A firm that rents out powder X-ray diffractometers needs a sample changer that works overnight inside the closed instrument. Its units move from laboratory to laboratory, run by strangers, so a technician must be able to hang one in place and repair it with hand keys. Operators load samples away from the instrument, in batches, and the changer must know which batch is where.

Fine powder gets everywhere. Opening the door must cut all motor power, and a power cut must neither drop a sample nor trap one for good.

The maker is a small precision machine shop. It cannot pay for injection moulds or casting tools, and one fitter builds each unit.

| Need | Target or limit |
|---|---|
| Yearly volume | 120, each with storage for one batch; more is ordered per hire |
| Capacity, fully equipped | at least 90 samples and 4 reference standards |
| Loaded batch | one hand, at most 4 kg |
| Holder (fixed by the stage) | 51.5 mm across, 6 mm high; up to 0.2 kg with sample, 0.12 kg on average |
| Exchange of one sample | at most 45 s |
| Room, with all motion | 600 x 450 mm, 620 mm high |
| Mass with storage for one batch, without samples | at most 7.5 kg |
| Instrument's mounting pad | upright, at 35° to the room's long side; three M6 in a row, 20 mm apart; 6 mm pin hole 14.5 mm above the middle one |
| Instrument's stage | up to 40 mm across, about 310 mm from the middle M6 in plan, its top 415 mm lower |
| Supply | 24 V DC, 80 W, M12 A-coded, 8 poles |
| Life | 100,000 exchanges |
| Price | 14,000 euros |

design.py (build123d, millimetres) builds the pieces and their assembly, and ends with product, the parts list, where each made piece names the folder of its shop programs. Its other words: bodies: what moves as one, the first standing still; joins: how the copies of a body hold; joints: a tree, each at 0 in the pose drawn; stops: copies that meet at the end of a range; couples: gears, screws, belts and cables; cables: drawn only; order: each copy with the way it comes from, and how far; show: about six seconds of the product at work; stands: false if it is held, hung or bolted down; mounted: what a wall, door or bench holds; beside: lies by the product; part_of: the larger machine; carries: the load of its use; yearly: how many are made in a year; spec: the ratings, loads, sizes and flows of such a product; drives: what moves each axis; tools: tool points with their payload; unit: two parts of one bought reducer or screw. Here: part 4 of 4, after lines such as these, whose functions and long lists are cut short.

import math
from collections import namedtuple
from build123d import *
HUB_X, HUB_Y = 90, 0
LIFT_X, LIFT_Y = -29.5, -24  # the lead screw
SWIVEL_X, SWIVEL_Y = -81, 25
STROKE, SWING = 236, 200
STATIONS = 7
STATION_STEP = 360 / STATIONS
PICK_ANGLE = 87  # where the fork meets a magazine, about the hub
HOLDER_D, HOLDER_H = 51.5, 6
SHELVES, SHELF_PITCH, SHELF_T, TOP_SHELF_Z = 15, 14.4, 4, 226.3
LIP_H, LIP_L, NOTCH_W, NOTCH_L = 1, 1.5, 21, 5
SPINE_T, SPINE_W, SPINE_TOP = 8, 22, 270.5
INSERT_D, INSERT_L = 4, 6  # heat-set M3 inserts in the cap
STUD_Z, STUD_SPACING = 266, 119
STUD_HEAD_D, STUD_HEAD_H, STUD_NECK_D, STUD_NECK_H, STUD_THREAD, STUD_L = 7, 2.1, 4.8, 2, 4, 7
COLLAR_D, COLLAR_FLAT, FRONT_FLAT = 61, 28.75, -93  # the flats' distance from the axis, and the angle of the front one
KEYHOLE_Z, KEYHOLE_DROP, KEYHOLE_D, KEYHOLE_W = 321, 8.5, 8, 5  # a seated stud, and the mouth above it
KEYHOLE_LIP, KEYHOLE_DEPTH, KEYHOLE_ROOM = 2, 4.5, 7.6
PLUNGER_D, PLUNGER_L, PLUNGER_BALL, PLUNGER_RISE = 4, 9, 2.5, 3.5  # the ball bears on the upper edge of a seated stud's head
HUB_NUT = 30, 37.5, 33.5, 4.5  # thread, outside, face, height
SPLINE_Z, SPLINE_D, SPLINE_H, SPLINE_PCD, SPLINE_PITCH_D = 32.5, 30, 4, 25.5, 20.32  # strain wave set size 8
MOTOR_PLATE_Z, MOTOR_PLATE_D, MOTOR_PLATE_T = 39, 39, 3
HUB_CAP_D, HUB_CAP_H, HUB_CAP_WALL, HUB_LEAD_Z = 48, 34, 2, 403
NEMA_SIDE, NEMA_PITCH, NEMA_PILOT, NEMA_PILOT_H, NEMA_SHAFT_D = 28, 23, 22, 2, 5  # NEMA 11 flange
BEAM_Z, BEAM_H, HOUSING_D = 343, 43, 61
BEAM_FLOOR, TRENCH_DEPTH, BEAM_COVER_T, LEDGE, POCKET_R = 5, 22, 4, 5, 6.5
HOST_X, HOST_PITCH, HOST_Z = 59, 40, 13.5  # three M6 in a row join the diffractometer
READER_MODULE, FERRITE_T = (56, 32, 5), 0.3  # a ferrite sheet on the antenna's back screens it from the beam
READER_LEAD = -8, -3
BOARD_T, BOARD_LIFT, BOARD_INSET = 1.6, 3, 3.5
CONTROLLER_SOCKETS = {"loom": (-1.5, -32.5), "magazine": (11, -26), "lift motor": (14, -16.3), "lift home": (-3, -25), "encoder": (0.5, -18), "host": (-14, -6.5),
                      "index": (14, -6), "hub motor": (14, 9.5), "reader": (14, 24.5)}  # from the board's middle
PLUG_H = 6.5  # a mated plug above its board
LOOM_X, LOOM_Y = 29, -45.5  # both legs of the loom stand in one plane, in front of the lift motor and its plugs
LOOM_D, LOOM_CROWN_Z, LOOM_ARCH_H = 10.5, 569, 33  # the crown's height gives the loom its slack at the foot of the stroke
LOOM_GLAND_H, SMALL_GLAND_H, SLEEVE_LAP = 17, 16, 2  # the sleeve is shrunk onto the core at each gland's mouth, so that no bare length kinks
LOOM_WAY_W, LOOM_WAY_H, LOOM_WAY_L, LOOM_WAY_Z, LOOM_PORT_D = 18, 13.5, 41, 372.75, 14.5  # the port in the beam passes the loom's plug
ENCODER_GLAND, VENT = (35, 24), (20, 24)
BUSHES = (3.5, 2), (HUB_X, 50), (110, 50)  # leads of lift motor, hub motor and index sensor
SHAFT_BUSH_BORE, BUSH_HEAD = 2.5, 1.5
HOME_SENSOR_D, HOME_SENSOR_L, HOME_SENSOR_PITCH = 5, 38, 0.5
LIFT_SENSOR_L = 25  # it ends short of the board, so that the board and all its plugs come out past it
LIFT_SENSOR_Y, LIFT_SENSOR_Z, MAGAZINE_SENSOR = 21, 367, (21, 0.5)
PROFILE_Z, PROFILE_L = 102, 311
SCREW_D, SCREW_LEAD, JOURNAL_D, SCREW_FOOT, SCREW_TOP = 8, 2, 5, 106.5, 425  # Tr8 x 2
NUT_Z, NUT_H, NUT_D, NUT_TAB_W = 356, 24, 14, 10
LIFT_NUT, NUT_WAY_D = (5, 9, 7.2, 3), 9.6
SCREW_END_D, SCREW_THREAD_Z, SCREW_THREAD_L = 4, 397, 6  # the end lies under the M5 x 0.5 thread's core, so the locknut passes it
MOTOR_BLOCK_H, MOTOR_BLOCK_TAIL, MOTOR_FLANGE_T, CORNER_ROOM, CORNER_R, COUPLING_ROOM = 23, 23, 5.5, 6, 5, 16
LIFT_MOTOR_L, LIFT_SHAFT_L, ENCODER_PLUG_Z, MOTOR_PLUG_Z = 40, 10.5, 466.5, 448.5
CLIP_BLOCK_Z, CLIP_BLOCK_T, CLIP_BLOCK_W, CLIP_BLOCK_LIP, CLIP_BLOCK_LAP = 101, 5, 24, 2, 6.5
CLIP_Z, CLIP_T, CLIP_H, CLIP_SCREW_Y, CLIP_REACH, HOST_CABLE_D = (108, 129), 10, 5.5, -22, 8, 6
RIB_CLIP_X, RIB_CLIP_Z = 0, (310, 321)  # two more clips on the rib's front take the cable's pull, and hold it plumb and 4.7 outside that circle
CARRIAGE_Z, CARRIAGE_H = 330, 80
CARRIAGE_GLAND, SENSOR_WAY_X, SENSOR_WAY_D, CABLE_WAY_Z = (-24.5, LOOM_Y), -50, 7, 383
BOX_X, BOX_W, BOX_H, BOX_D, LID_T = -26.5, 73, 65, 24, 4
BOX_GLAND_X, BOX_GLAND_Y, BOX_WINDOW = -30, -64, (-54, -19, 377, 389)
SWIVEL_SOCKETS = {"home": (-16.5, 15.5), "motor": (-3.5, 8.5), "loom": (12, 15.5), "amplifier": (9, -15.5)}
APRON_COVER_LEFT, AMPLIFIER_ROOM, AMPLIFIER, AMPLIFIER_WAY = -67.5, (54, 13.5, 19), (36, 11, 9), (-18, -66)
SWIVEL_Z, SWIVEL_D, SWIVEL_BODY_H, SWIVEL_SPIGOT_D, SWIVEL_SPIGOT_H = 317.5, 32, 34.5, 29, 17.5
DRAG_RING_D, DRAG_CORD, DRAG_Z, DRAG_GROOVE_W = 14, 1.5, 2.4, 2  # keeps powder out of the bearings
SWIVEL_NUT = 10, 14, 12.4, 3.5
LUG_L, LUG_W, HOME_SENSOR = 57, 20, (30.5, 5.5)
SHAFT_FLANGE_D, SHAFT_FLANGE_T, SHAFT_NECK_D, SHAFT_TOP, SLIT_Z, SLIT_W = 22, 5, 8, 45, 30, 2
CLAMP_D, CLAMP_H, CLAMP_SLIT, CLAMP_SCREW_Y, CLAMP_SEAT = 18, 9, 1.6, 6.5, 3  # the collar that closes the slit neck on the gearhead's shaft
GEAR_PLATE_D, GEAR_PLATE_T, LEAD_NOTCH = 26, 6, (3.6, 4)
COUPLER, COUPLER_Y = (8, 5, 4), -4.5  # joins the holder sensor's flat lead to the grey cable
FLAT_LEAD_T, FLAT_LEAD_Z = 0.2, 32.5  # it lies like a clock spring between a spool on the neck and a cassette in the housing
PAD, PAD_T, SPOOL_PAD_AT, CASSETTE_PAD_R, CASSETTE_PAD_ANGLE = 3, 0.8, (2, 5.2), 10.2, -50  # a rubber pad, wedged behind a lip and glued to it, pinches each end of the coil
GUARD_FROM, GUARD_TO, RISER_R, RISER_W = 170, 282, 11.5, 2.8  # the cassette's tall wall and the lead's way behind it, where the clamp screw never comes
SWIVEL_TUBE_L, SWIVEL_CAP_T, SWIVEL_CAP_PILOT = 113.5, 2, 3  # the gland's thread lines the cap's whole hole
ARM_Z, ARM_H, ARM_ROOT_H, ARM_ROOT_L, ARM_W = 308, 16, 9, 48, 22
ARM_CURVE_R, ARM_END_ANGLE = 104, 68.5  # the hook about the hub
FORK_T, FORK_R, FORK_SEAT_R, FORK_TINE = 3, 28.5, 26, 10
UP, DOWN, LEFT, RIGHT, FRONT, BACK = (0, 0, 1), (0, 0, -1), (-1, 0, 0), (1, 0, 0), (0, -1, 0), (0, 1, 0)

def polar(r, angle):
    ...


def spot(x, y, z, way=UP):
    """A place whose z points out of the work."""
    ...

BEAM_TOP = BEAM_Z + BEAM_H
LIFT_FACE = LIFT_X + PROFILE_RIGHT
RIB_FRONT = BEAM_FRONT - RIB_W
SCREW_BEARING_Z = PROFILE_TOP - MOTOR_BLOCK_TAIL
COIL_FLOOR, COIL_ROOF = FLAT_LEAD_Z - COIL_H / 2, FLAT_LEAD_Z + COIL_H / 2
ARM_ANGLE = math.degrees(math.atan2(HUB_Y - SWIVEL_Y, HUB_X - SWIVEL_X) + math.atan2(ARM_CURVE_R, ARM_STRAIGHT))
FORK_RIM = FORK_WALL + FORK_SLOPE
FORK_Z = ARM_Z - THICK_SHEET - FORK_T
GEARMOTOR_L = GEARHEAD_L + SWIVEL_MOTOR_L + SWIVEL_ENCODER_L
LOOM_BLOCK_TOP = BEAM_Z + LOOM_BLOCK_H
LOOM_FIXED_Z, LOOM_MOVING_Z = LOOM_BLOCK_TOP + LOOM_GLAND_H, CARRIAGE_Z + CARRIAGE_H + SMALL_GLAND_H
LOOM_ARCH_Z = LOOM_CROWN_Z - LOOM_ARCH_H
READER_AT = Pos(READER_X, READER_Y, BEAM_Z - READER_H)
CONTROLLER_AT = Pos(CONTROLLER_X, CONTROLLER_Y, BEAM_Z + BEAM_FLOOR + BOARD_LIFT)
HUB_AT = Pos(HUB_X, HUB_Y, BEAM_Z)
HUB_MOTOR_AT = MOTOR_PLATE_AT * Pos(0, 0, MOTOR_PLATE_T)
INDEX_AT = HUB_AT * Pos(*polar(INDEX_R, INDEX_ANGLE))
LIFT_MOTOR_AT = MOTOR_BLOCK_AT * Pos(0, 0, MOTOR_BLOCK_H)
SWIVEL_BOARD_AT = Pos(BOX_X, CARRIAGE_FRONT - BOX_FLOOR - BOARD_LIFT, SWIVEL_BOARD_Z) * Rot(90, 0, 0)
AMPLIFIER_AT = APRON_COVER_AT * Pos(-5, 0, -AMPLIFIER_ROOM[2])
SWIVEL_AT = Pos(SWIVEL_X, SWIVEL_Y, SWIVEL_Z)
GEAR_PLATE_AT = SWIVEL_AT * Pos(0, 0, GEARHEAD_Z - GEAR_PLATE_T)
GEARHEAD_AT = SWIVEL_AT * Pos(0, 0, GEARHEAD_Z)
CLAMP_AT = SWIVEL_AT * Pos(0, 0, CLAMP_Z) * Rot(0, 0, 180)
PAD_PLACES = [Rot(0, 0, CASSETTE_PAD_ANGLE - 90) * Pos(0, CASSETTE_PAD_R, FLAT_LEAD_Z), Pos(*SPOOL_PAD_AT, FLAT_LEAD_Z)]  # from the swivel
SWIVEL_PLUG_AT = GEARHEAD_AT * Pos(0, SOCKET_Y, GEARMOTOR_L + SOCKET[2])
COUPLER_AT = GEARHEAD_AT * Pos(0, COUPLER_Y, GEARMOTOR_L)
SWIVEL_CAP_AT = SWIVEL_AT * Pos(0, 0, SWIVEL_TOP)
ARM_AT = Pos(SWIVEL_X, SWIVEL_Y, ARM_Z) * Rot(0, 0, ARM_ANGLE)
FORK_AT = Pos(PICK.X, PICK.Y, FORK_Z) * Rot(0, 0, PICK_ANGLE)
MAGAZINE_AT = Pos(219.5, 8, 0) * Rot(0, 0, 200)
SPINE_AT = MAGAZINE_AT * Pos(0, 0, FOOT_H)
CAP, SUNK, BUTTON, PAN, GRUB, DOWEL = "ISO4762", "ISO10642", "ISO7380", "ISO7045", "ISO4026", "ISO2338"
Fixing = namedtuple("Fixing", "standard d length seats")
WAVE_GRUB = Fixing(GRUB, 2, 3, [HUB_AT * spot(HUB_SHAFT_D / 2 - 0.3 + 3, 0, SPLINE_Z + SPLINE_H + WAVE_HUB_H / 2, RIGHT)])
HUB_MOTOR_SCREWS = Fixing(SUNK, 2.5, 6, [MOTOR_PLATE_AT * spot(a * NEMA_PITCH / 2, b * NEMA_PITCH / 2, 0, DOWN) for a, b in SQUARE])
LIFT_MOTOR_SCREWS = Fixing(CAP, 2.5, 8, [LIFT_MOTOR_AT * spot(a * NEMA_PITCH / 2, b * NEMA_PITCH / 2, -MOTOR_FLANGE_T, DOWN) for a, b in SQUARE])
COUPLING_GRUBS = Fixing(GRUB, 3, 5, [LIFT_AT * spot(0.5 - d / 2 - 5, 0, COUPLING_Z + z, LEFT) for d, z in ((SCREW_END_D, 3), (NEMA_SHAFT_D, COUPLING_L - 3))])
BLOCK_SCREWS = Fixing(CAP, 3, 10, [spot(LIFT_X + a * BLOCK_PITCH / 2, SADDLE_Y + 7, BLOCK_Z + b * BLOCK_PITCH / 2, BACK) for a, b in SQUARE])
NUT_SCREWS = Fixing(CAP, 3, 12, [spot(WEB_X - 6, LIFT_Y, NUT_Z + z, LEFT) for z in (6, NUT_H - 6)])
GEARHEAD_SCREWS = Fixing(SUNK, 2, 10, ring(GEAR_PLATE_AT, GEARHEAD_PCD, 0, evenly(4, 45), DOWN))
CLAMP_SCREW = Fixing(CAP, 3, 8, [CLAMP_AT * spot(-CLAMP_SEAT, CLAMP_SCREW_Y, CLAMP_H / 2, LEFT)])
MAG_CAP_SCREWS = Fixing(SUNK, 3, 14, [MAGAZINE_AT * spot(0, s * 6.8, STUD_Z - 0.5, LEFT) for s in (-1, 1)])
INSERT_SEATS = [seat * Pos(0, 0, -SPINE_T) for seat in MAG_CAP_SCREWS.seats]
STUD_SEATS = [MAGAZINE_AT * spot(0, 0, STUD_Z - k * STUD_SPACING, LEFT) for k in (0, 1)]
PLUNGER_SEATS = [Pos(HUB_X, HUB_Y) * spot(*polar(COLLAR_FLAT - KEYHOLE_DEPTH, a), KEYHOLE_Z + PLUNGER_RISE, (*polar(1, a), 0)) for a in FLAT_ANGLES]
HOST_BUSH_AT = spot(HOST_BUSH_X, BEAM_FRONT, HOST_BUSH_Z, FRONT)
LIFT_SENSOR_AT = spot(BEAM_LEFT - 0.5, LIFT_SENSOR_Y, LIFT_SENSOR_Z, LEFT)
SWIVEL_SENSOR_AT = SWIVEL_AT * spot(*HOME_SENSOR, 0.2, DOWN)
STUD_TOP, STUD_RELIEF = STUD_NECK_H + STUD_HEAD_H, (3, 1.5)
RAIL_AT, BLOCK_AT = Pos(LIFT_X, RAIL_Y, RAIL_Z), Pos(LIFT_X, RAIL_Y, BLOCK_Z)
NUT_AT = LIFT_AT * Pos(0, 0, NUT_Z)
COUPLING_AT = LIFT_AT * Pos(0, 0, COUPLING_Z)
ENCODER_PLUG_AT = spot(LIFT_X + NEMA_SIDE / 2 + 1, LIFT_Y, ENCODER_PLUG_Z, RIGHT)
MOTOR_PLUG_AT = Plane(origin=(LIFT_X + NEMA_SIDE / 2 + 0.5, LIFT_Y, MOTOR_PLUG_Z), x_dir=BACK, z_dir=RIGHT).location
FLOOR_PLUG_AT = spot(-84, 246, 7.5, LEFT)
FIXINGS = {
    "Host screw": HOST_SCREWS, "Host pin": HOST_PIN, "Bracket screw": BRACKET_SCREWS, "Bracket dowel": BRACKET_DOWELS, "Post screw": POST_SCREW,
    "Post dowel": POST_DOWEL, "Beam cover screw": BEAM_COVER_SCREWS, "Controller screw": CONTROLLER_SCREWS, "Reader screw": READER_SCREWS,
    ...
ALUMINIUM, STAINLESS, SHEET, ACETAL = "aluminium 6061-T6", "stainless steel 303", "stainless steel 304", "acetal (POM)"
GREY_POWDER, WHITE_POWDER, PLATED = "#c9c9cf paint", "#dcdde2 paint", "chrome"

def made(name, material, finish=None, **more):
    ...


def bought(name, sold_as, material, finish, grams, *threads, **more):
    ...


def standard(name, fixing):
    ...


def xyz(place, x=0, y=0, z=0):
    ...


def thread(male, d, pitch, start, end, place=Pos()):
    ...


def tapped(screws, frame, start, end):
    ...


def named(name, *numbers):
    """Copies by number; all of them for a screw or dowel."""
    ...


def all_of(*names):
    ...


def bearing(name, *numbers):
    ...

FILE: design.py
def put(what, way=UP, travel=60, **more):
    what = ([what] if what[0] == "@" else named(what)) if isinstance(what, str) else what
    return {"put": what, **({} if "path" in more else {"from": [round(v, 4) for v in way], "travel": travel}), **more}


def outward(seat):
    return tuple(Plane(seat).z_dir)


def drive_in(name, seats=None):
    """One step for the screws that point the same way."""
    ways = {}
    for n, seat in enumerate(seats or FIXINGS[name].seats, 1):
        ways.setdefault(tuple(round(v, 4) + 0 for v in outward(seat)), []).append(f"{name}-{n}")
    return [put(screws, way, FIXINGS[name].length + 2 if name in FIXINGS else PLUNGER_L + KEYHOLE_DEPTH) for way, screws in ways.items()]


def group(name, first, *steps):
    return {"group": name, "steps": [{"put": named(first) if isinstance(first, str) else first}, *steps]}


def cable(d, finish, *runs):
    """Each run is a body, then its points, each with the cable's direction there."""
    return {"d": d, "finish": finish, "through": [[body, [round(v, 2) for v in point], [round(v, 3) for v in way]] for body, *points in runs for point, way in points]}


REDUCER = "strain wave reducer, cup component set size 8 with Oldham coupling, 50 to 1, 1.8 N m"
HUB_STEPPER = "stepper motor NEMA 11 x 32, shaft end ground to 3 and pilot ground true to it, 24 V 0.67 A, 0.06 N m"
LIFT_STEPPER = "stepper motor NEMA 11 x 32, high-torque type, with an 8 mm magnetic encoder and two M8 sockets, 24 V 1 A, 0.09 N m"
GEARMOTOR = "gear motor 22 mm with encoder and backlash-free strain wave gearhead size 5, DC 24 V 0.4 A, 100 to 1, 0.6 N m, 1.4 N m peak"
GUIDE = "profile rail and carriage, miniature size 12, long block, rail 300, 3.72 kN"
SPINDLE_SET = "lead screw Tr8 x 2 with preloaded polymer nut, ends machined"
STEEL, BRASS = "stainless steel 304", "brass C360"
BLACK, BRIGHT = "black plastic", "steel"

PIECES = dict([
    *(made(name, ALUMINIUM) for name in (
        "Hub beam", "Loom block", "Beam cover", "Reducer seat", "Motor plate", "Hub cap", "Upper collar", "Hub tube", "Lower collar", "Lift rib", "Bearing retainer",
        "Motor block", "Lift end cap", "Carriage", "Carriage bracket", "Swivel housing", "Gearhead plate", "Swivel tube", "Swivel cap", "Arm", "Shelf comb")),
    made("Clip block", ALUMINIUM, WHITE_POWDER),
    made("Reader case", "ABS", "#dcdde2 plastic"),  # no metal rings the antenna
    *(made(name, ALUMINIUM, GREY_POWDER) for name in ("Box", "Box lid")),
    made("Lift profile", "aluminium 6063-T6", WHITE_POWDER),
    made("Magazine spine", ALUMINIUM, threads=tapped(Fixing(CAP, STUD_THREAD, STUD_L, STUD_SEATS), SPINE_AT, 0, SPINE_T)),
    made("Hanging stud", STAINLESS, threads=[thread(True, STUD_THREAD, 0.7, -STUD_RELIEF[1], -STUD_L)]),
    *(made(name, STAINLESS) for name in ("Mounting bracket", "Post", "Hub spindle", "Hub spacer", "Hub sleeve", "Headed pin", "Swivel spacer", "Swivel sleeve", "Sample holder")),
    *(made(name, SHEET) for name in ("Cup washer", "Bracket cover", "Arm cover", "Top plate")),
    made("Swivel shaft", "stainless steel 420", "stainless steel"),
    made("Magazine foot", ALUMINIUM, "black paint"),
    made("Magazine cap", "ABS", BLACK),
    made("Fork", ACETAL),
    *(made(name, "PA12", "white plastic") for name in ("Lead spool", "Lead cassette")),
    made("Reader window", "acrylic", "white plastic"),
    *(made(name, "FR4", "green") for name in ("Controller board", "Swivel board")),
    *(standard(name, fixing) for name, fixing in FIXINGS.items()),
    *(bought(f"{name} bearing {part}", f"BEARING {number}", "bearing steel 100Cr6", BRIGHT, round(grams * share, 1))
      for name, number, grams in (("Hub", 6806, 24), ("Lift", 695, 2.4), ("Foot", 685, 1.9), ("Swivel", 6800, 5.5)) for part, share in (("outer", 0.6), ("inner", 0.4))),
    bought("Hub locknut", "slotted locknut M30 x 1, narrow", STEEL, BRIGHT, 13, thread(False, HUB_NUT[0], 1, 0, HUB_NUT[3])),
    bought("Lift locknut", "slotted locknut M5 x 0.5", STEEL, BRIGHT, 1, thread(False, LIFT_NUT[0], 0.5, 0, LIFT_NUT[3])),
    bought("Swivel locknut", "slotted locknut M10 x 0.75, narrow", STEEL, BRIGHT, 2, thread(False, SWIVEL_NUT[0], 0.75, 0, SWIVEL_NUT[3])),
    bought("Retaining ring", "two-turn spiral retaining ring without lugs for a 19 mm bore, DIN 472 groove", "spring steel", "blackened steel", 0.8, flexible=True),
    bought("Clamp collar", "one-piece clamp collar 8 x 18 x 9, M3", STEEL, BRIGHT, 12, *tapped(CLAMP_SCREW, CLAMP_AT, CLAMP_SEAT + CLAMP_SLIT / 2, CLAMP_SCREW.length + 1)),
    bought("Lift flag", "round steel spacer M3 x 10, bore 3.2, outside 7, zinc plated", "free-cutting steel 11SMnPb30", "zinc steel", 2.4),
    bought("Swivel plug", "cable plug JST PH, 6 poles, keyed, 2 A", "PA6", "white plastic", 0.4),
    bought("Flat lead coupler", "flat-cable to wire connector with lock, 3 poles, 0.5 A", "PA6", "white plastic", 0.2),
    ("Cap insert", {"bought": f"INSERT M{MAG_CAP_SCREWS.d}x{INSERT_L}"}),
    bought("Circular spline", REDUCER, "ductile iron", BRIGHT, 13),
    bought("Flexspline", REDUCER, "alloy steel 42CrMo4", BRIGHT, 5.1, flexible=True),
    bought("Wave generator", REDUCER, "bearing steel 100Cr6", BRIGHT, 5.6),
    bought("Oldham disc", REDUCER, "phosphor bronze", "brass", 0.9),
    bought("Wave hub", REDUCER, "alloy steel 42CrMo4", BRIGHT, 1.6, *tapped(WAVE_GRUB, HUB_AT * Pos(0, 0, SPLINE_Z), 0.1, 2.7)),
    bought("Hub motor", HUB_STEPPER, "mild steel S235", "blackened steel", 110, *tapped(HUB_MOTOR_SCREWS, HUB_MOTOR_AT, MOTOR_PLATE_T, MOTOR_PLATE_T + 4)),
    bought("Hub motor shaft", HUB_STEPPER, STEEL, BRIGHT, 5),
    bought("Lift motor", LIFT_STEPPER, "mild steel S235", "aluminium", 155, *tapped(LIFT_MOTOR_SCREWS, LIFT_MOTOR_AT, MOTOR_FLANGE_T, MOTOR_FLANGE_T + 4),
           *(thread(True, 8, 1, 0, 7, LIFT_MOTOR_AT.inverse() * spot(LIFT_X + NEMA_SIDE / 2, LIFT_Y, z, RIGHT)) for z in (ENCODER_PLUG_Z, MOTOR_PLUG_Z))),
    bought("Lift motor shaft", LIFT_STEPPER, STEEL, BRIGHT, 7),
    bought("Swivel gearmotor", GEARMOTOR, "mild steel S235", BRIGHT, 110, *tapped(GEARHEAD_SCREWS, GEARHEAD_AT, GEAR_PLATE_T, GEAR_PLATE_T + 5)),
    bought("Swivel gearmotor shaft", GEARMOTOR, STEEL, BRIGHT, 4),
    bought("Rail", GUIDE, "stainless steel 420", BRIGHT, 195),
    bought("Rail block", GUIDE, "stainless steel 420", BRIGHT, 54, *tapped(BLOCK_SCREWS, BLOCK_AT, 7, BLOCK_SCREWS.length + 0.5)),
    bought("Lead screw", SPINDLE_SET, STEEL, BRIGHT, 105, thread(True, JOURNAL_D, 0.5, SCREW_THREAD_Z - SCREW_FOOT, SCREW_THREAD_Z + SCREW_THREAD_L - SCREW_FOOT)),
    bought("Lead nut", SPINDLE_SET, ACETAL, BLACK, 6, *tapped(NUT_SCREWS, NUT_AT, 6, NUT_SCREWS.length + 1.5)),
    bought("Coupling", "beam coupling 14 x 15, bores 4 and 5, 0.5 N m", "aluminium 7075-T6", "aluminium", 5, *tapped(COUPLING_GRUBS, COUPLING_AT, 0, 4.5)),
    bought("Buffer", "polyurethane ring buffer 14 x 9 x 8", "TPU", "black rubber", 0.9),
    bought("Ball plunger", "ball plunger M4 x 9, slot, steel, 4 to 9 N", STEEL, BRIGHT, 0.7, thread(True, PLUNGER_D, 0.7, 0, -PLUNGER_L)),
    bought("Board spacer", "round spacer M2.5 x 3, bore 2.7, outside 5, nylon", "PA6", "white plastic", 0.05),
    bought("Gap pad", "soft thermal gap pad 16 x 26 x 3.5, 3 W/m K, insulating, adhesive on one side", "silicone", "grey rubber", 4),
    bought("RFID reader", "RFID reader module 13.56 MHz with ferrite-backed, self-tuning antenna, 5 V 0.1 A", "FR4", "green", 10),
    bought("RFID tag", "RFID disc tag 12 x 2, 13.56 MHz", "PPS-GF40", BLACK, 0.4),
    bought("Magazine sensor", "optical proximity sensor M8 x 1, 24 V 15 mA, PNP", BRASS, PLATED, 12, thread(True, 8, 1, -16, -30)),
    bought("Home sensor", "inductive sensor M5 x 0.5, 24 V 10 mA, PNP, 1.5 mm range on all metals", STEEL, BRIGHT, 5, thread(True, HOME_SENSOR_D, HOME_SENSOR_PITCH, 0, -HOME_SENSOR_L)),
    bought("Short home sensor", "inductive sensor M5 x 0.5, 25 long, 24 V 10 mA, PNP, 1.5 mm range on all metals", STEEL, BRIGHT, 4, thread(True, HOME_SENSOR_D, HOME_SENSOR_PITCH, 0, -LIFT_SENSOR_L)),
    bought("Index sensor", "inductive sensor 4 mm with angled lead, 24 V 10 mA, PNP, 1.5 mm range", "PBT-GF30", BLACK, 5),
    bought("Holder sensor", "optical sensor head 12 x 8 x 6 with a flat lead 2 x 0.2, 5 V 20 mA", "PBT-GF30", BLACK, 2),
    bought("Sensor amplifier", "amplifier for an optical sensor head, 24 V 30 mA, PNP", "PBT-GF30", BLACK, 8),
    bought("Host plug nut", "straight cable plug M12, 8 poles, A-coded, 30 V 2 A", BRASS, PLATED, 7),
    bought("Host plug grip", "straight cable plug M12, 8 poles, A-coded, 30 V 2 A", "TPU", BLACK, 8),
    bought("Encoder plug nut", "straight cable socket M8, 6 poles, 30 V 1.5 A", BRASS, PLATED, 3, thread(False, 8, 1, 0, 7)),
    bought("Encoder plug grip", "straight cable socket M8, 6 poles, 30 V 1.5 A", "TPU", BLACK, 3),
    bought("Motor plug", "angled cable socket M8, 4 poles, 30 V 4 A", "TPU", BLACK, 7, thread(False, 8, 1, 0, 7)),
    bought("Loom gland", "cable gland M12 x 1.5 for 3 to 6.5 mm", BRASS, PLATED, 12, thread(True, 12, 1.5, 0, -5)),
    bought("Small gland", "cable gland M8 for 3 to 5 mm", BRASS, PLATED, 6, thread(True, 8, 1.25, 0, -5)),
    bought("Vent plug", "pressure vent plug M5", "PA6", BLACK, 0.5, thread(True, 5, 0.8, 0, -BEAM_COVER_T)),
    bought("Cable bush", "slit cable grommet for an 11 mm hole, bore 4.2", "rubber EPDM", "black rubber", 0.6),
    bought("Host bush", "slit cable grommet for a 12 mm hole, bore 6", "rubber EPDM", "black rubber", 0.6),
    bought("Shaft bush", "cable grommet for a 5.2 mm hole, bore 2.5", "rubber EPDM", "black rubber", 0.1),
    bought("Lead pad", "rubber pad 3 x 3 x 0.8", "rubber EPDM", "black rubber", 0.01),
    ("Drag ring", {"bought": f"ORING {DRAG_RING_D}x{DRAG_CORD}"}),
    ("Sensor nut", {"bought": "ISO4035 M5x0.5", "finish": "stainless steel"}),
    bought("Cable clip", "screw-down strain relief clip for 6 mm cable", "PA6", BLACK, 0.8),
])

HUB_PARTS = [*all_of("Hub spindle", "Hub sleeve", "Hub locknut", "Flexspline", "Cup washer", "Cup screw", "Cup pilot", "Upper collar", "Hub tube", "Lower collar", "Headed pin", "Collar screw", "Tube top screw", "Tube foot screw",
                     "Tube dowel", "Spindle dowel", "Blanking screw"),
             *named("Hub bearing inner", 1, 2), *named("Ball plunger", *range(1, STATIONS + 1))]
CARRIAGE_PARTS = [*all_of("Carriage", "Rail block", "Lead nut", "Block screw", "Nut screw", "Box", "Box screw", "Box lid", "Lid screw", "Swivel board", "Swivel board screw", "Carriage bracket", "Carriage bracket screw",
                          "Bracket cover", "Bracket cover screw", "Sensor amplifier", "Amplifier screw", "Swivel housing", "Lug screw", "Lug dowel", "Swivel spacer", "Retaining ring", "Gearhead plate",
                          "Gearhead screw", "Swivel gearmotor", "Swivel tube", "Swivel tube screw", "Swivel cap", "Swivel cap screw", "Swivel plug", "Flat lead coupler", "Lift flag", "Flag screw"),
                  *named("Swivel bearing outer", 1, 2), *named("Small gland", 2, 3, 4), *named("Board spacer", 5, 6, 7, 8), "Home sensor-1", "Sensor nut-2", "Cable bush-6", "Lead cassette-1", "Lead pad-1"]
ARM_PARTS = [*all_of("Swivel shaft", "Drag ring", "Shaft bush", "Swivel sleeve", "Swivel locknut", "Swivel gearmotor shaft", "Clamp collar", "Clamp screw", "Arm", "Arm screw", "Arm cover", "Arm cover screw", "Fork", "Fork screw", "Fork dowel",
                     "Holder sensor", "Holder sensor screw", "Lead spool"), *named("Swivel bearing inner", 1, 2), "Lead pad-2"]
SCREW_PARTS = [*all_of("Lead screw", "Lift locknut", "Coupling", "Coupling set screw", "Lift motor shaft", "Foot bearing inner"), *named("Lift bearing inner", 1, 2)]
MAGAZINE_PARTS = [*all_of("Magazine foot", "Magazine spine", "Shelf comb", "Top plate", "Magazine cap", "RFID tag", "Comb screw", "Foot screw", "Foot set screw", "Magazine cap screw", "Top plate screw"),
                  *named("Hanging stud", 1, 2), *named("Cap insert", 1, 2)]

MAGAZINE_FRONT = outward(MAGAZINE_AT * spot(0, 0, 0, RIGHT))
ORDER = [
    {"put": named("Hub beam")}, *drive_in("Post dowel"), *drive_in("Rib dowel"),
    put(bearing("Hub", 1)), put("Hub spacer"), group("spindle", "Hub spindle", put("Cup pilot"), *drive_in("Spindle dowel")), put("@spindle", DOWN),
    put("Hub sleeve"), put(bearing("Hub", 2)), put("Hub locknut"),
    put("Reducer seat"), *drive_in("Seat screw"),
    put("Flexspline"), put("Cup washer"), *drive_in("Cup screw"), put("Circular spline"), *drive_in("Spline screw"),
    group("hub drive", all_of("Hub motor", "Hub motor shaft"), put("Motor plate", DOWN), *drive_in("Hub motor screw"), put(all_of("Wave generator", "Oldham disc", "Wave hub"), DOWN), *drive_in("Wave set screw")),
    put("@hub drive"), *drive_in("Motor plate screw"),
    put("Index sensor"), *drive_in("Index set screw"),
    group("hub column", "Hub tube", *drive_in("Tube dowel"), *drive_in("Blanking screw"), put("Upper collar"), *drive_in("Tube top screw"), *drive_in("Ball plunger", PLUNGER_SEATS)),
    put("@hub column", DOWN), *drive_in("Collar screw"),
    group("hub foot", "Lower collar", put("Headed pin", DOWN)), put("@hub foot", DOWN), *drive_in("Tube foot screw"),
    put(named("Board spacer", 1, 2, 3, 4)), put("Gap pad"), put("Controller board"), *drive_in("Controller screw"),
    put("Magazine sensor", DOWN), put("Short home sensor", LEFT), put(named("Sensor nut", 1), path=[[16, 0, 0], [0, 0, 30]]), put("Host bush", FRONT),
    group("reader case", "Reader case", put(named("Cable bush", 5), DOWN)), group("reader", "Reader window", put("RFID reader"), put("@reader case")), put("@reader", DOWN), *drive_in("Reader screw"),
    group("cap", "Hub cap", put(named("Cable bush", 4), BACK)), put("@cap"), *drive_in("Hub cap screw"),
    put("Post"), *drive_in("Post screw"),
    group("lift", "Lift profile", put("Lift rib", RIGHT), *drive_in("Profile screw"),
          put(all_of("Rail", "Rail block"), BACK), put(named("Rail screw")[:-2], BACK, 20), put(named("Rail screw")[-2:], BACK, 20, aside={"Rail block-1": [0, 0, -60]}),
          group("screw drive", "Motor block", put(bearing("Lift", 2), DOWN), put(bearing("Lift", 1), DOWN), put("Bearing retainer", DOWN), *drive_in("Retainer screw"), put(named("Buffer", 1), DOWN),
                put(all_of("Lead screw", "Lead nut"), DOWN), put("Lift locknut"), put("Coupling"), put(all_of("Lift motor", "Lift motor shaft")), *drive_in("Lift motor screw"), *drive_in("Coupling set screw")),
          put("@screw drive", UP, PROFILE_L + 10), *drive_in("Motor block screw"),
          group("lift foot", "Lift end cap", put(bearing("Foot", 1)), put(named("Buffer", 2))), put("@lift foot", DOWN), *drive_in("End cap screw"),
          put("Clip block", RIGHT), put(named("Cable clip", 1, 2), RIGHT), *drive_in("Clip screw")),
    put("@lift", FRONT), *drive_in("Rib screw"),
    put(named("Cable clip", 3, 4), FRONT), *drive_in("Rib clip screw"), put(all_of("Encoder plug nut", "Encoder plug grip"), RIGHT, 10), put("Motor plug", RIGHT, 10),
    group("slide", "Carriage", *drive_in("Lug dowel"), put(named("Small gland", 2))), put("@slide", LEFT, 80), *drive_in("Block screw"), *drive_in("Nut screw"),
    put("Lift flag", BACK), *drive_in("Flag screw"),
    group("swivel", "Swivel housing", put(bearing("Swivel", 1)), put("Swivel spacer"), group("shaft", "Swivel shaft", put("Drag ring")), put("@shaft", DOWN),
          put("Swivel sleeve"), put(bearing("Swivel", 2)), put("Retaining ring"), put("Swivel locknut"), put("Shaft bush", DOWN), put("Home sensor", DOWN), put(named("Sensor nut", 2)),
          group("hook", "Arm", put("Fork dowel", DOWN), put("Holder sensor", DOWN), *drive_in("Holder sensor screw"), put("Arm cover", DOWN), *drive_in("Arm cover screw"),
                put("Fork", DOWN), *drive_in("Fork screw")),
          put("@hook", DOWN, 20), *drive_in("Arm screw"),
          group("cassette", "Lead cassette", put(named("Lead pad", 1), UP, 10)), put("@cassette"), group("spool", "Lead spool", put(named("Lead pad", 2), DOWN, 10)), put("@spool"), put("Clamp collar"),
          group("swivel drive", all_of("Swivel gearmotor", "Swivel gearmotor shaft"), put("Gearhead plate", DOWN), *drive_in("Gearhead screw")),
          put("@swivel drive"), put("Clamp screw", RIGHT, 20), put(all_of("Swivel plug", "Flat lead coupler")),
          put("Swivel tube", UP, 120), *drive_in("Swivel tube screw"), put("Swivel cap"), *drive_in("Swivel cap screw"), put(named("Small gland", 4))),
    put("@swivel", BACK, 100), *drive_in("Lug screw"),
    group("loom end", "Loom block", put("Loom gland")), put("@loom end", FRONT), *drive_in("Loom block screw"),
    group("beam cover", "Beam cover", put(["Small gland-1", "Vent plug-1", *named("Cable bush", 1, 2, 3)])), put("@beam cover", UP, 20), *drive_in("Beam cover screw"),
    put("Box", FRONT), *drive_in("Box screw"), put(named("Small gland", 3)), put(named("Cable bush", 6), path=[[0, 0, 6], [0, -30, 0]]), put(named("Board spacer", 5, 6, 7, 8), FRONT), put("Swivel board", FRONT), *drive_in("Swivel board screw"),
    put("Carriage bracket", DOWN), *drive_in("Carriage bracket screw"), put("Sensor amplifier", FRONT), *drive_in("Amplifier screw"),
    put("Bracket cover", FRONT), *drive_in("Bracket cover screw"), put("Box lid", FRONT), *drive_in("Lid screw"),
    group("bracket", "Mounting bracket", *drive_in("Host pin"), *drive_in("Bracket dowel")), put("@bracket", FRONT), *drive_in("Bracket screw"), *drive_in("Host screw"),
    put(all_of("Host plug nut", "Host plug grip")),
    group("magazine", "Magazine spine", put("Shelf comb", MAGAZINE_FRONT), *drive_in("Comb screw"), put("Magazine foot", DOWN), *drive_in("Foot screw"), *drive_in("Foot set screw"),
          group("grip", "Magazine cap", put(named("Cap insert", 1, 2), outward(INSERT_SEATS[0]))),
          put("Top plate", MAGAZINE_FRONT), *drive_in("Top plate screw"), put("@grip", MAGAZINE_FRONT), *drive_in("Magazine cap screw"), put("RFID tag"),
          put(named("Hanging stud", 1, 2), outward(STUD_SEATS[0]))),
    put("@magazine"), put("Sample holder"),
]

# Rails, all from the diffractometer through the host cable (a fixed lead, 8 cores of 0.25 mm2, M12 at the host, 2 A a pin):
#   24 V logic, 0.5 A: fuse and 5 V regulator on each board, sensors; 5 V, 0.3 A: processors, RS-485, encoders, RFID reader
#   24 V motors, 3 A at most, on two cores and two pins: only through the host's door and stop circuit, which so cuts all three drives; 4 A fuse on the controller board
#   also in the cable: two returns, the RS-485 pair, and the parked signal that frees the goniometer
# Controller board, in the beam:
#   lift stepper 1 A, limited to 0.94 A: A4954 bridge, motor lead with angled M8 plug; its encoder: encoder lead with straight M8 plug
#   hub stepper 0.67 A: A4954 bridge, hub motor lead; its steps are counted from the index mark, and the magazine's tag confirms each station
#   index sensor, lift home sensor, magazine sensor: 24 V inputs, their own leads; RFID reader: serial port, reader lead
#   swivel board: both 24 V rails and RS-485, the sleeved loom
# Swivel board, in the box:
#   swivel motor 0.4 A, limited to 0.67 A (1 N m), and its encoder: DRV8871 bridge, grey cable with its plug in the tube
#   swivel home sensor: 24 V input, its own lead; holder sensor: flat lead through arm and hollow shaft, coupler, grey cable to the amplifier, then a 24 V input
# Leads that pass a gland have their crimped contacts latched into the plug after threading; all others go through with the plug on.
# The controller senses both 24 V rails. When the logic rail falls under 20 V it stops the lift, and stores the encoder's count once that stands: 25 ms to run out and 4 ms to write,
# of the 49 ms for which a 330 uF capacitor behind a diode keeps processor and encoder alive. When the motor rail falls it stops stepping, and counts the hub's place as lost.
# Homing: while its sensor is on, the fork is among the magazines, and lift and hub stay still. The swivel comes out first, at the shelf's entry or carrying height,
# found from the lift's stored count; then the lift rises to its flag, and the hub turns to its mark. The hub does so again after each cut of the motor rail.
# No axis has a brake: the lead screw holds the lift, and weight turns neither swivel nor hub.
def socket(board_at, sockets, name):
    return xyz(board_at, *sockets[name], BOARD_T + PLUG_H)


def on_controller(name):
    return socket(CONTROLLER_AT, CONTROLLER_SOCKETS, name)

def on_swivel_board(name):
    return socket(SWIVEL_BOARD_AT, SWIVEL_SOCKETS, name)


def round_about(centre, rx, ry, angle, z, sense):
    """A point of a cable that runs round a centre; sense 1 is anticlockwise."""
    cos, sin = polar(1, angle)
    return (centre[0] + rx * cos, centre[1] + ry * sin, z), (-sense * rx * sin / ry, sense * cos, 0)


def coil():
    """The host cable's spare length on the floor, from the front round to the back."""
    points = []
    for k in range(8 * (len(COIL_TURNS) - 1) + 4):
        (inset, z), (next_inset, next_z), share = COIL_TURNS[k // 8], COIL_TURNS[min(k // 8 + 1, len(COIL_TURNS) - 1)], k % 8 / 8
        inset, z = inset + share * (next_inset - inset), z + share * (next_z - z)
        points.append(round_about(COIL_CENTRE, COIL_R[0] - inset, COIL_R[1] - inset, -90 - 45 * k, z, -1))
    return points


def clock_spring(first, last):
    """The flat lead's 2.3 turns from pad to pad, by quarters. The swing winds them to 2.8; they would lie tight on the spool at 3.1, and on the wall at 2.1."""
    return [round_about(SWIVEL, r, r, -90 * k, SWIVEL_Z + FLAT_LEAD_Z, -1) for k, r in list(enumerate(SPIRAL))[first:last]]


def through_pad(place, side):
    """The flat lead between a pad and the wall that it lies on."""
    way = tuple(Plane(place).x_dir)
    return [(xyz(SWIVEL_AT * place, x, side * (PAD_T - FLAT_LEAD_T) / 2), way) for x in (-PAD / 2, PAD / 2)]


SPIRAL = 7.2, 8.2, 9.8, 10, 8.6, 8.6, 10.4, 10.5, 10.5  # its radius at each quarter: 131 long, and pressed in where it passes the cassette's lip
COIL_CENTRE, COIL_R, COIL_TURNS = (-163, 108), (108, 123), ((19, 10), (13, 3), (0, 3), (4, 8.5), (9, 13))  # each turn's inset and height
CLIP_CABLE = LIFT_FACE + CLIP_BLOCK_T + CLIP_T / 2, CLIP_SCREW_Y - CLIP_REACH
RIB_CABLE = RIB_CLIP_X, RIB_FRONT - CLIP_T / 2
SWIVEL, HUB, BLACK_JACKET = (SWIVEL_X, SWIVEL_Y), (HUB_X, HUB_Y), "black rubber"
ARM_INWARD = (*polar(1, ARM_ANGLE + 180), 0)
CABLES = [
    cable(HOST_CABLE_D, BLACK_JACKET, (  # host cable
        "frame", (xyz(HOST_BUSH_AT, z=-10), FRONT), (xyz(HOST_BUSH_AT, z=BUSH_HEAD), FRONT), ((3.5, -30.8, 348.8), (-0.2, -0.7, -0.7)),
        ((*RIB_CABLE, RIB_CLIP_Z[1] + CLIP_H), DOWN), ((*RIB_CABLE, RIB_CLIP_Z[0] - CLIP_H), DOWN), ((*CLIP_CABLE, CLIP_Z[1] + CLIP_H), DOWN), ((*CLIP_CABLE, CLIP_Z[0] - CLIP_H), DOWN),
        ((-19.5, -20, 65), (-0.55, 0.3, -0.78)), ((-60, 0, 32), (-0.9, 0.2, -0.38)), ((-110, 6, 18), (-1, 0, -0.22)), *coil(), (xyz(FLOOR_PLUG_AT, z=42), RIGHT))),
    cable(3.5, "grey plastic", (  # its cores in the beam
        "frame", (xyz(HOST_BUSH_AT, z=-10), BACK), ((8, 12, 356), (0.15, 1, 0.1)), ((14.5, 28, 361), (0.55, 0.8, 0.15)), (on_controller("host"), (0.55, 0.7, -0.45)))),
    cable(4.5, "grey plastic", (  # the loom's core in beam and block
        "frame", (on_controller("loom"), (-0.1, -0.35, 0.9)), ((LOOM_X + 1, -5, LOOM_WAY_Z - 1.5), FRONT), ((LOOM_X, LOOM_Y + 14, LOOM_WAY_Z - 4), FRONT),
        ((LOOM_X, LOOM_Y, LOOM_BLOCK_TOP - 1), UP), ((LOOM_X, LOOM_Y, LOOM_FIXED_Z + SLEEVE_LAP), UP))),
    cable(LOOM_D, BLACK_JACKET,  # the sleeved loom, 345 long from gland to gland
          ("frame", ((LOOM_X, LOOM_Y, LOOM_FIXED_Z), UP), ((31, LOOM_Y, 468), (0.03, 0, 1)), ((32.5, LOOM_Y, LOOM_ARCH_Z), UP), ((1.5, LOOM_Y, LOOM_CROWN_Z), LEFT)),
          ("carriage", ((-29.5, LOOM_Y, LOOM_ARCH_Z), DOWN), ((-27.5, LOOM_Y, 470), (0.05, 0, -1)), ((*CARRIAGE_GLAND, LOOM_MOVING_Z), DOWN))),
    cable(4.5, "grey plastic", (  # the loom's core in the carriage
        "carriage", ((*CARRIAGE_GLAND, LOOM_MOVING_Z + SLEEVE_LAP), DOWN), ((*CARRIAGE_GLAND, 397), DOWN), ((-22.5, -56, 380.5), (0.25, -0.85, -0.45)), (on_swivel_board("loom"), (0.65, -0.5, -0.55)))),
    cable(4.5, "#8f93ad plastic", (  # grey cable
        "carriage", (xyz(SWIVEL_PLUG_AT, z=2), UP), (xyz(SWIVEL_CAP_AT, z=-SWIVEL_CAP_PILOT), UP), (xyz(SWIVEL_CAP_AT, z=SWIVEL_CAP_T + 17), UP), ((-75, 12, 501), (0.35, -0.8, 0.5)),
        ((-54, -36, 503), (0.5, -0.86, -0.05)), ((-33.5, -57, 489), (0.6, -0.35, -0.72)), ((-25, -62, 461), (0, -0.08, -1)), ((-29.5, -63.5, 430), (-0.1, -0.04, -1)), ((BOX_GLAND_X, BOX_GLAND_Y, CARRIAGE_Z + BOX_H + 17), DOWN),
        ((BOX_GLAND_X, BOX_GLAND_Y, CARRIAGE_Z + BOX_H - 8), DOWN), (on_swivel_board("motor"), DOWN))),
    cable(4, BLACK_JACKET, (  # encoder lead
        "frame", (xyz(ENCODER_PLUG_AT, z=36), RIGHT), ((38, -21, 461), (0.75, 0.3, -0.6)), ((45.5, -8, 444), (0, 0.65, -0.75)), ((40.5, 14, 423), (-0.33, 0.6, -0.73)),
        ((*ENCODER_GLAND, BEAM_TOP + 16), DOWN), ((*ENCODER_GLAND, BEAM_TOP - 7), DOWN), (on_controller("encoder"), DOWN))),
    cable(4, BLACK_JACKET, (  # motor lead
        "frame", (xyz(MOTOR_PLUG_AT, 0, -31, 14.5), DOWN), ((1.25, -11, 402.5), (0.13, 0.98, -0.15)), ((*BUSHES[0], BEAM_TOP + 1.5), DOWN), ((*BUSHES[0], BEAM_TOP - 7), DOWN),
        ((15, 12, 373), (0.9, 0.45, 0)), ((36, 17, 374), (1, 0.4, -0.1)), (on_controller("lift motor"), (0.1, 0.15, -1)))),
    cable(3.5, BLACK_JACKET, (  # hub motor lead
        "frame", ((HUB_X, HUB_Y + NEMA_SIDE / 2, HUB_LEAD_Z), BACK), ((HUB_X, 35, HUB_LEAD_Z), BACK), ((*BUSHES[1], BEAM_TOP + 2), DOWN), ((*BUSHES[1], BEAM_TOP - 4), DOWN),
        ((77, 50.5, 369), LEFT), ((60, 52, 368), (-1, 0, -0.15)), (on_controller("hub motor"), (-0.45, 0, -0.9)))),
    cable(2.5, BLACK_JACKET, (  # index lead
        "frame", (xyz(INDEX_AT, 0.5, 5, BEAM_H + 5), BACK), ((112.5, 38, 398), (-0.2, 1, 0)), ((*BUSHES[2], BEAM_TOP + 2), DOWN), ((*BUSHES[2], BEAM_TOP - 4), DOWN),
        ((99, 46, 372), (-1, -0.2, 0)), ((58, 44.5, 371), (-1, -0.1, -0.1)), (on_controller("index"), (-0.2, -0.55, -0.8)))),
    cable(3, BLACK_JACKET, (  # reader lead
        "frame", (xyz(READER_AT, *READER_LEAD, READER_MODULE[2]), UP), (xyz(READER_AT, *READER_LEAD, 34), UP), ((61, 58, 375), (-1, 0.25, 0)), (on_controller("reader"), (-0.1, 0.4, -0.9)))),
    cable(2.5, BLACK_JACKET, ("frame", ((*MAGAZINE_SENSOR, BEAM_Z + 14), UP), ((23.5, 3, 369), (0.4, 0.4, 0.8)), ((37, 11, 373), (0.85, 0.4, -0.3)), (on_controller("magazine"), (0.15, 0.15, -1)))),
    cable(2.5, BLACK_JACKET, ("frame", (xyz(LIFT_SENSOR_AT, z=-LIFT_SENSOR_L), RIGHT), ((23, 19, 367.5), (1, -0.25, 0)), (on_controller("lift home"), DOWN))),
    cable(2.5, BLACK_JACKET, (  # swivel home sensor
        "carriage", (xyz(SWIVEL_SENSOR_AT, z=-HOME_SENSOR_L), UP), (xyz(SWIVEL_AT, *HOME_SENSOR, 54), UP), ((SENSOR_WAY_X, 17.5, CABLE_WAY_Z), FRONT), ((SENSOR_WAY_X, -54, CABLE_WAY_Z), FRONT),
        (on_swivel_board("home"), (0.45, -0.2, -0.87)))),
    cable(2, BLACK_JACKET, ("carriage", (xyz(AMPLIFIER_AT, AMPLIFIER[0] / 2, -3.5, 6), RIGHT), ((-17.2, -65.6, 321), (-0.03, -0.05, 1)), ((*AMPLIFIER_WAY, CARRIAGE_Z - 2), UP), (on_swivel_board("amplifier"), UP))),
    cable(1.5, "grey plastic", ("carriage", (xyz(COUPLER_AT, z=COUPLER[2]), UP), (xyz(SWIVEL_CAP_AT, 0, -3, -SWIVEL_CAP_PILOT - 4), (0, 0.3, 1)))),  # three cores of the grey cable
    cable(FLAT_LEAD_T, "#b87a2a plastic",  # the holder sensor's flat lead
          ("arm", *(round_about(HUB, ARM_CURVE_R, ARM_CURVE_R, angle, ARM_Z + 4, 1) for angle in (ARM_END_ANGLE + 2.5, 85, 100, ARM_ANGLE + 90)),
           (xyz(ARM_AT, 40, 0, 2), ARM_INWARD), (xyz(ARM_AT, 5.5, 0, 1), ARM_INWARD), (xyz(SWIVEL_AT, z=-3), UP), (xyz(SWIVEL_AT, z=SLIT_Z - 1), UP), (xyz(SWIVEL_AT, -0.4, 3.8, FLAT_LEAD_Z), BACK),
           *through_pad(PAD_PLACES[1], -1), *clock_spring(0, 5)),
          ("carriage", *clock_spring(5, None), *through_pad(PAD_PLACES[0], 1), (xyz(SWIVEL_AT, 1.4, -RISER_R + 0.1, FLAT_LEAD_Z), (-1, -0.1, 0)), (xyz(SWIVEL_AT, 0, -RISER_R, COIL_ROOF), UP), (xyz(GEAR_PLATE_AT, 0, -RISER_R, GEAR_PLATE_T / 2), UP),
           (xyz(GEARHEAD_AT, 0, -12, 0), UP), (xyz(GEARHEAD_AT, 0, -12, GEARMOTOR_L - 2), UP), (xyz(COUPLER_AT, 0, -COUPLER[1] / 2, COUPLER[2] / 2), BACK))),
]

# Shelves and stage are taught in the controller. The fork goes in midway between two holders, and carries one midway between the lips and the shelf above
SHELF_CLEAR = 28  # the swivel, clear of the magazines
STAGE_ANGLE, STAGE_LEAVE = 170, 20  # the fork sets a holder down, drops below it, and swings on until it is clear of it
ENTRY_GAP = (SHELF_PITCH - HOLDER_H - FORK_T - FORK_RIM) / 2
FIRST_SHELF = round(KEYHOLE_Z - STUD_Z + TOP_SHELF_Z - ENTRY_GAP - FORK_RIM - FORK_T - FORK_Z, 2)
LIFT_OFF = round(ENTRY_GAP + FORK_RIM + (SHELF_PITCH - SHELF_T - HOLDER_H + LIP_H) / 2, 2)
FIRST_STATION = (PICK_ANGLE - FRONT_FLAT) % STATION_STEP  # the hub's turn that brings a magazine to the fork
product = {
    "name": "Diffractometer sample changer",
    "yearly": 120,
    "part_of": "X-ray diffractometer",
    "stands": False,
    "mounted": all_of("Mounting bracket"),
    "beside": [*MAGAZINE_PARTS, "Sample holder-1"],
    "pieces": PIECES,
    "bodies": {"frame": ["Hub beam-1"], "carriage": CARRIAGE_PARTS, "arm": ARM_PARTS, "hub": HUB_PARTS, "screw": SCREW_PARTS, "rotor": all_of("Hub motor shaft", "Wave generator", "Oldham disc", "Wave hub", "Wave set screw")},
    "joins": [
        *([pin, host, "press"] for name, host in (("Host pin", "Mounting bracket-1"), ("Post dowel", "Hub beam-1"), ("Rib dowel", "Hub beam-1"), ("Cup pilot", "Hub spindle-1"), ("Lug dowel", "Carriage-1"),
                                                  ("Bracket dowel", "Mounting bracket-1"), ("Fork dowel", "Arm-1"), ("Headed pin", "Lower collar-1"), ("Tube dowel", "Hub tube-1"),
                                                  ("Spindle dowel", "Hub spindle-1"), ("Swivel plug", "Swivel gearmotor-1")) for pin in named(name)),
        ["Buffer-1", "Bearing retainer-1", "press"], ["Buffer-2", "Lift end cap-1", "press"],
        *([bush, "Beam cover-1", "press"] for bush in named("Cable bush", 1, 2, 3)), ["Cable bush-4", "Hub cap-1", "press"],
        ["Cable bush-5", "Reader case-1", "press"], ["Cable bush-6", "Box-1", "press"], ["Host bush-1", "Hub beam-1", "press"], ["Shaft bush-1", "Swivel shaft-1", "press"],
        ["RFID tag-1", "Magazine cap-1", "glue"], ["RFID reader-1", "Reader window-1", "glue"], ["Flat lead coupler-1", "Swivel gearmotor-1", "glue"],
        *([insert, "Magazine cap-1", "press"] for insert in named("Cap insert", 1, 2)),
        ["Lead pad-1", "Lead cassette-1", "glue"], ["Lead pad-2", "Lead spool-1", "glue"], ["Gap pad-1", "Hub beam-1", "glue"],
        ["Clamp collar-1", "Swivel shaft-1", "clamp"], ["Swivel shaft-1", "Swivel gearmotor shaft-1", "clamp"]],
    "joints": [
        {"name": "lift", "type": "slide", "on": "frame", "moves": "carriage", "at": [LIFT_X, LIFT_Y, NUT_Z], "axis": list(UP), "range": [-STROKE, 0]},
        {"name": "swivel", "type": "hinge", "on": "carriage", "moves": "arm", "at": [SWIVEL_X, SWIVEL_Y, SWIVEL_Z], "axis": list(UP), "range": [0, SWING]},
        {"name": "hub", "type": "hinge", "on": "frame", "moves": "hub", "at": [HUB_X, HUB_Y, BEAM_Z], "axis": list(UP)},
        {"name": "lift screw", "type": "hinge", "on": "frame", "moves": "screw", "at": [LIFT_X, LIFT_Y, SCREW_BEARING_Z], "axis": list(UP)},
        {"name": "hub rotor", "type": "hinge", "on": "frame", "moves": "rotor", "at": [HUB_X, HUB_Y, BEAM_Z + SPLINE_Z], "axis": list(UP)}],
    "stops": [{"joint": "lift", "at": 0, "between": ["Lead nut-1", "Buffer-1"]}, {"joint": "lift", "at": -STROKE, "between": ["Lead nut-1", "Buffer-2"]},
              *({"joint": "swivel", "at": angle, "between": ["Arm-1", "Swivel housing-1"]} for angle in (0, SWING))],
    "couples": [{"follows": "lift screw", "drive": "lift", "ratio": -360 / SCREW_LEAD, "between": ["Lead screw-1", "Lead nut-1"], "unit": True},
                {"follows": "hub rotor", "drive": "hub", "ratio": -50, "between": ["Wave generator-1", "Flexspline-1"], "unit": True}],
    "drives": [{"joint": "lift", "by": ["Lift motor-1", "Lift motor shaft-1"], "rated": 60, "peak": 77, "speed": 40},
               {"joint": "swivel", "by": ["Swivel gearmotor-1", "Swivel gearmotor shaft-1"], "rated": 0.6, "peak": 1, "speed": 90},
               {"joint": "hub", "by": ["Hub motor-1", "Hub motor shaft-1"], "rated": 1.1, "peak": 1.4, "speed": 45}],
    "tools": [{"on": "Fork-1", "at": xyz(FORK_AT, z=FORK_T), "payload_kg": 0.2}],
    "carries": [{"on": ["Upper collar-1"], "newtons": 170}],  # seven magazines of steel samples
    "cables": CABLES,
    "order": ORDER,
    "show": [
        {"move": {"swivel": SHELF_CLEAR}, "seconds": 0.5},
        {"move": {"hub": FIRST_STATION + STATION_STEP, "lift": FIRST_SHELF - 7 * SHELF_PITCH}, "seconds": 3.3},
        {"move": {"swivel": 0}, "seconds": 0.5},
        {"move": {"lift": FIRST_SHELF - 7 * SHELF_PITCH + LIFT_OFF}, "seconds": 0.3},
        {"move": {"swivel": STAGE_ANGLE}, "seconds": 1.9},
        {"move": {"lift": FIRST_SHELF - 9 * SHELF_PITCH}, "seconds": 0.9},
        {"move": {"swivel": STAGE_ANGLE + STAGE_LEAVE}, "seconds": 0.3}],
    "spec": {"grams": 6000, "volts": 24, "watts": 80, "mates": [["Mounting bracket-1", f"holes {HOST_PITCH}"]]},
}
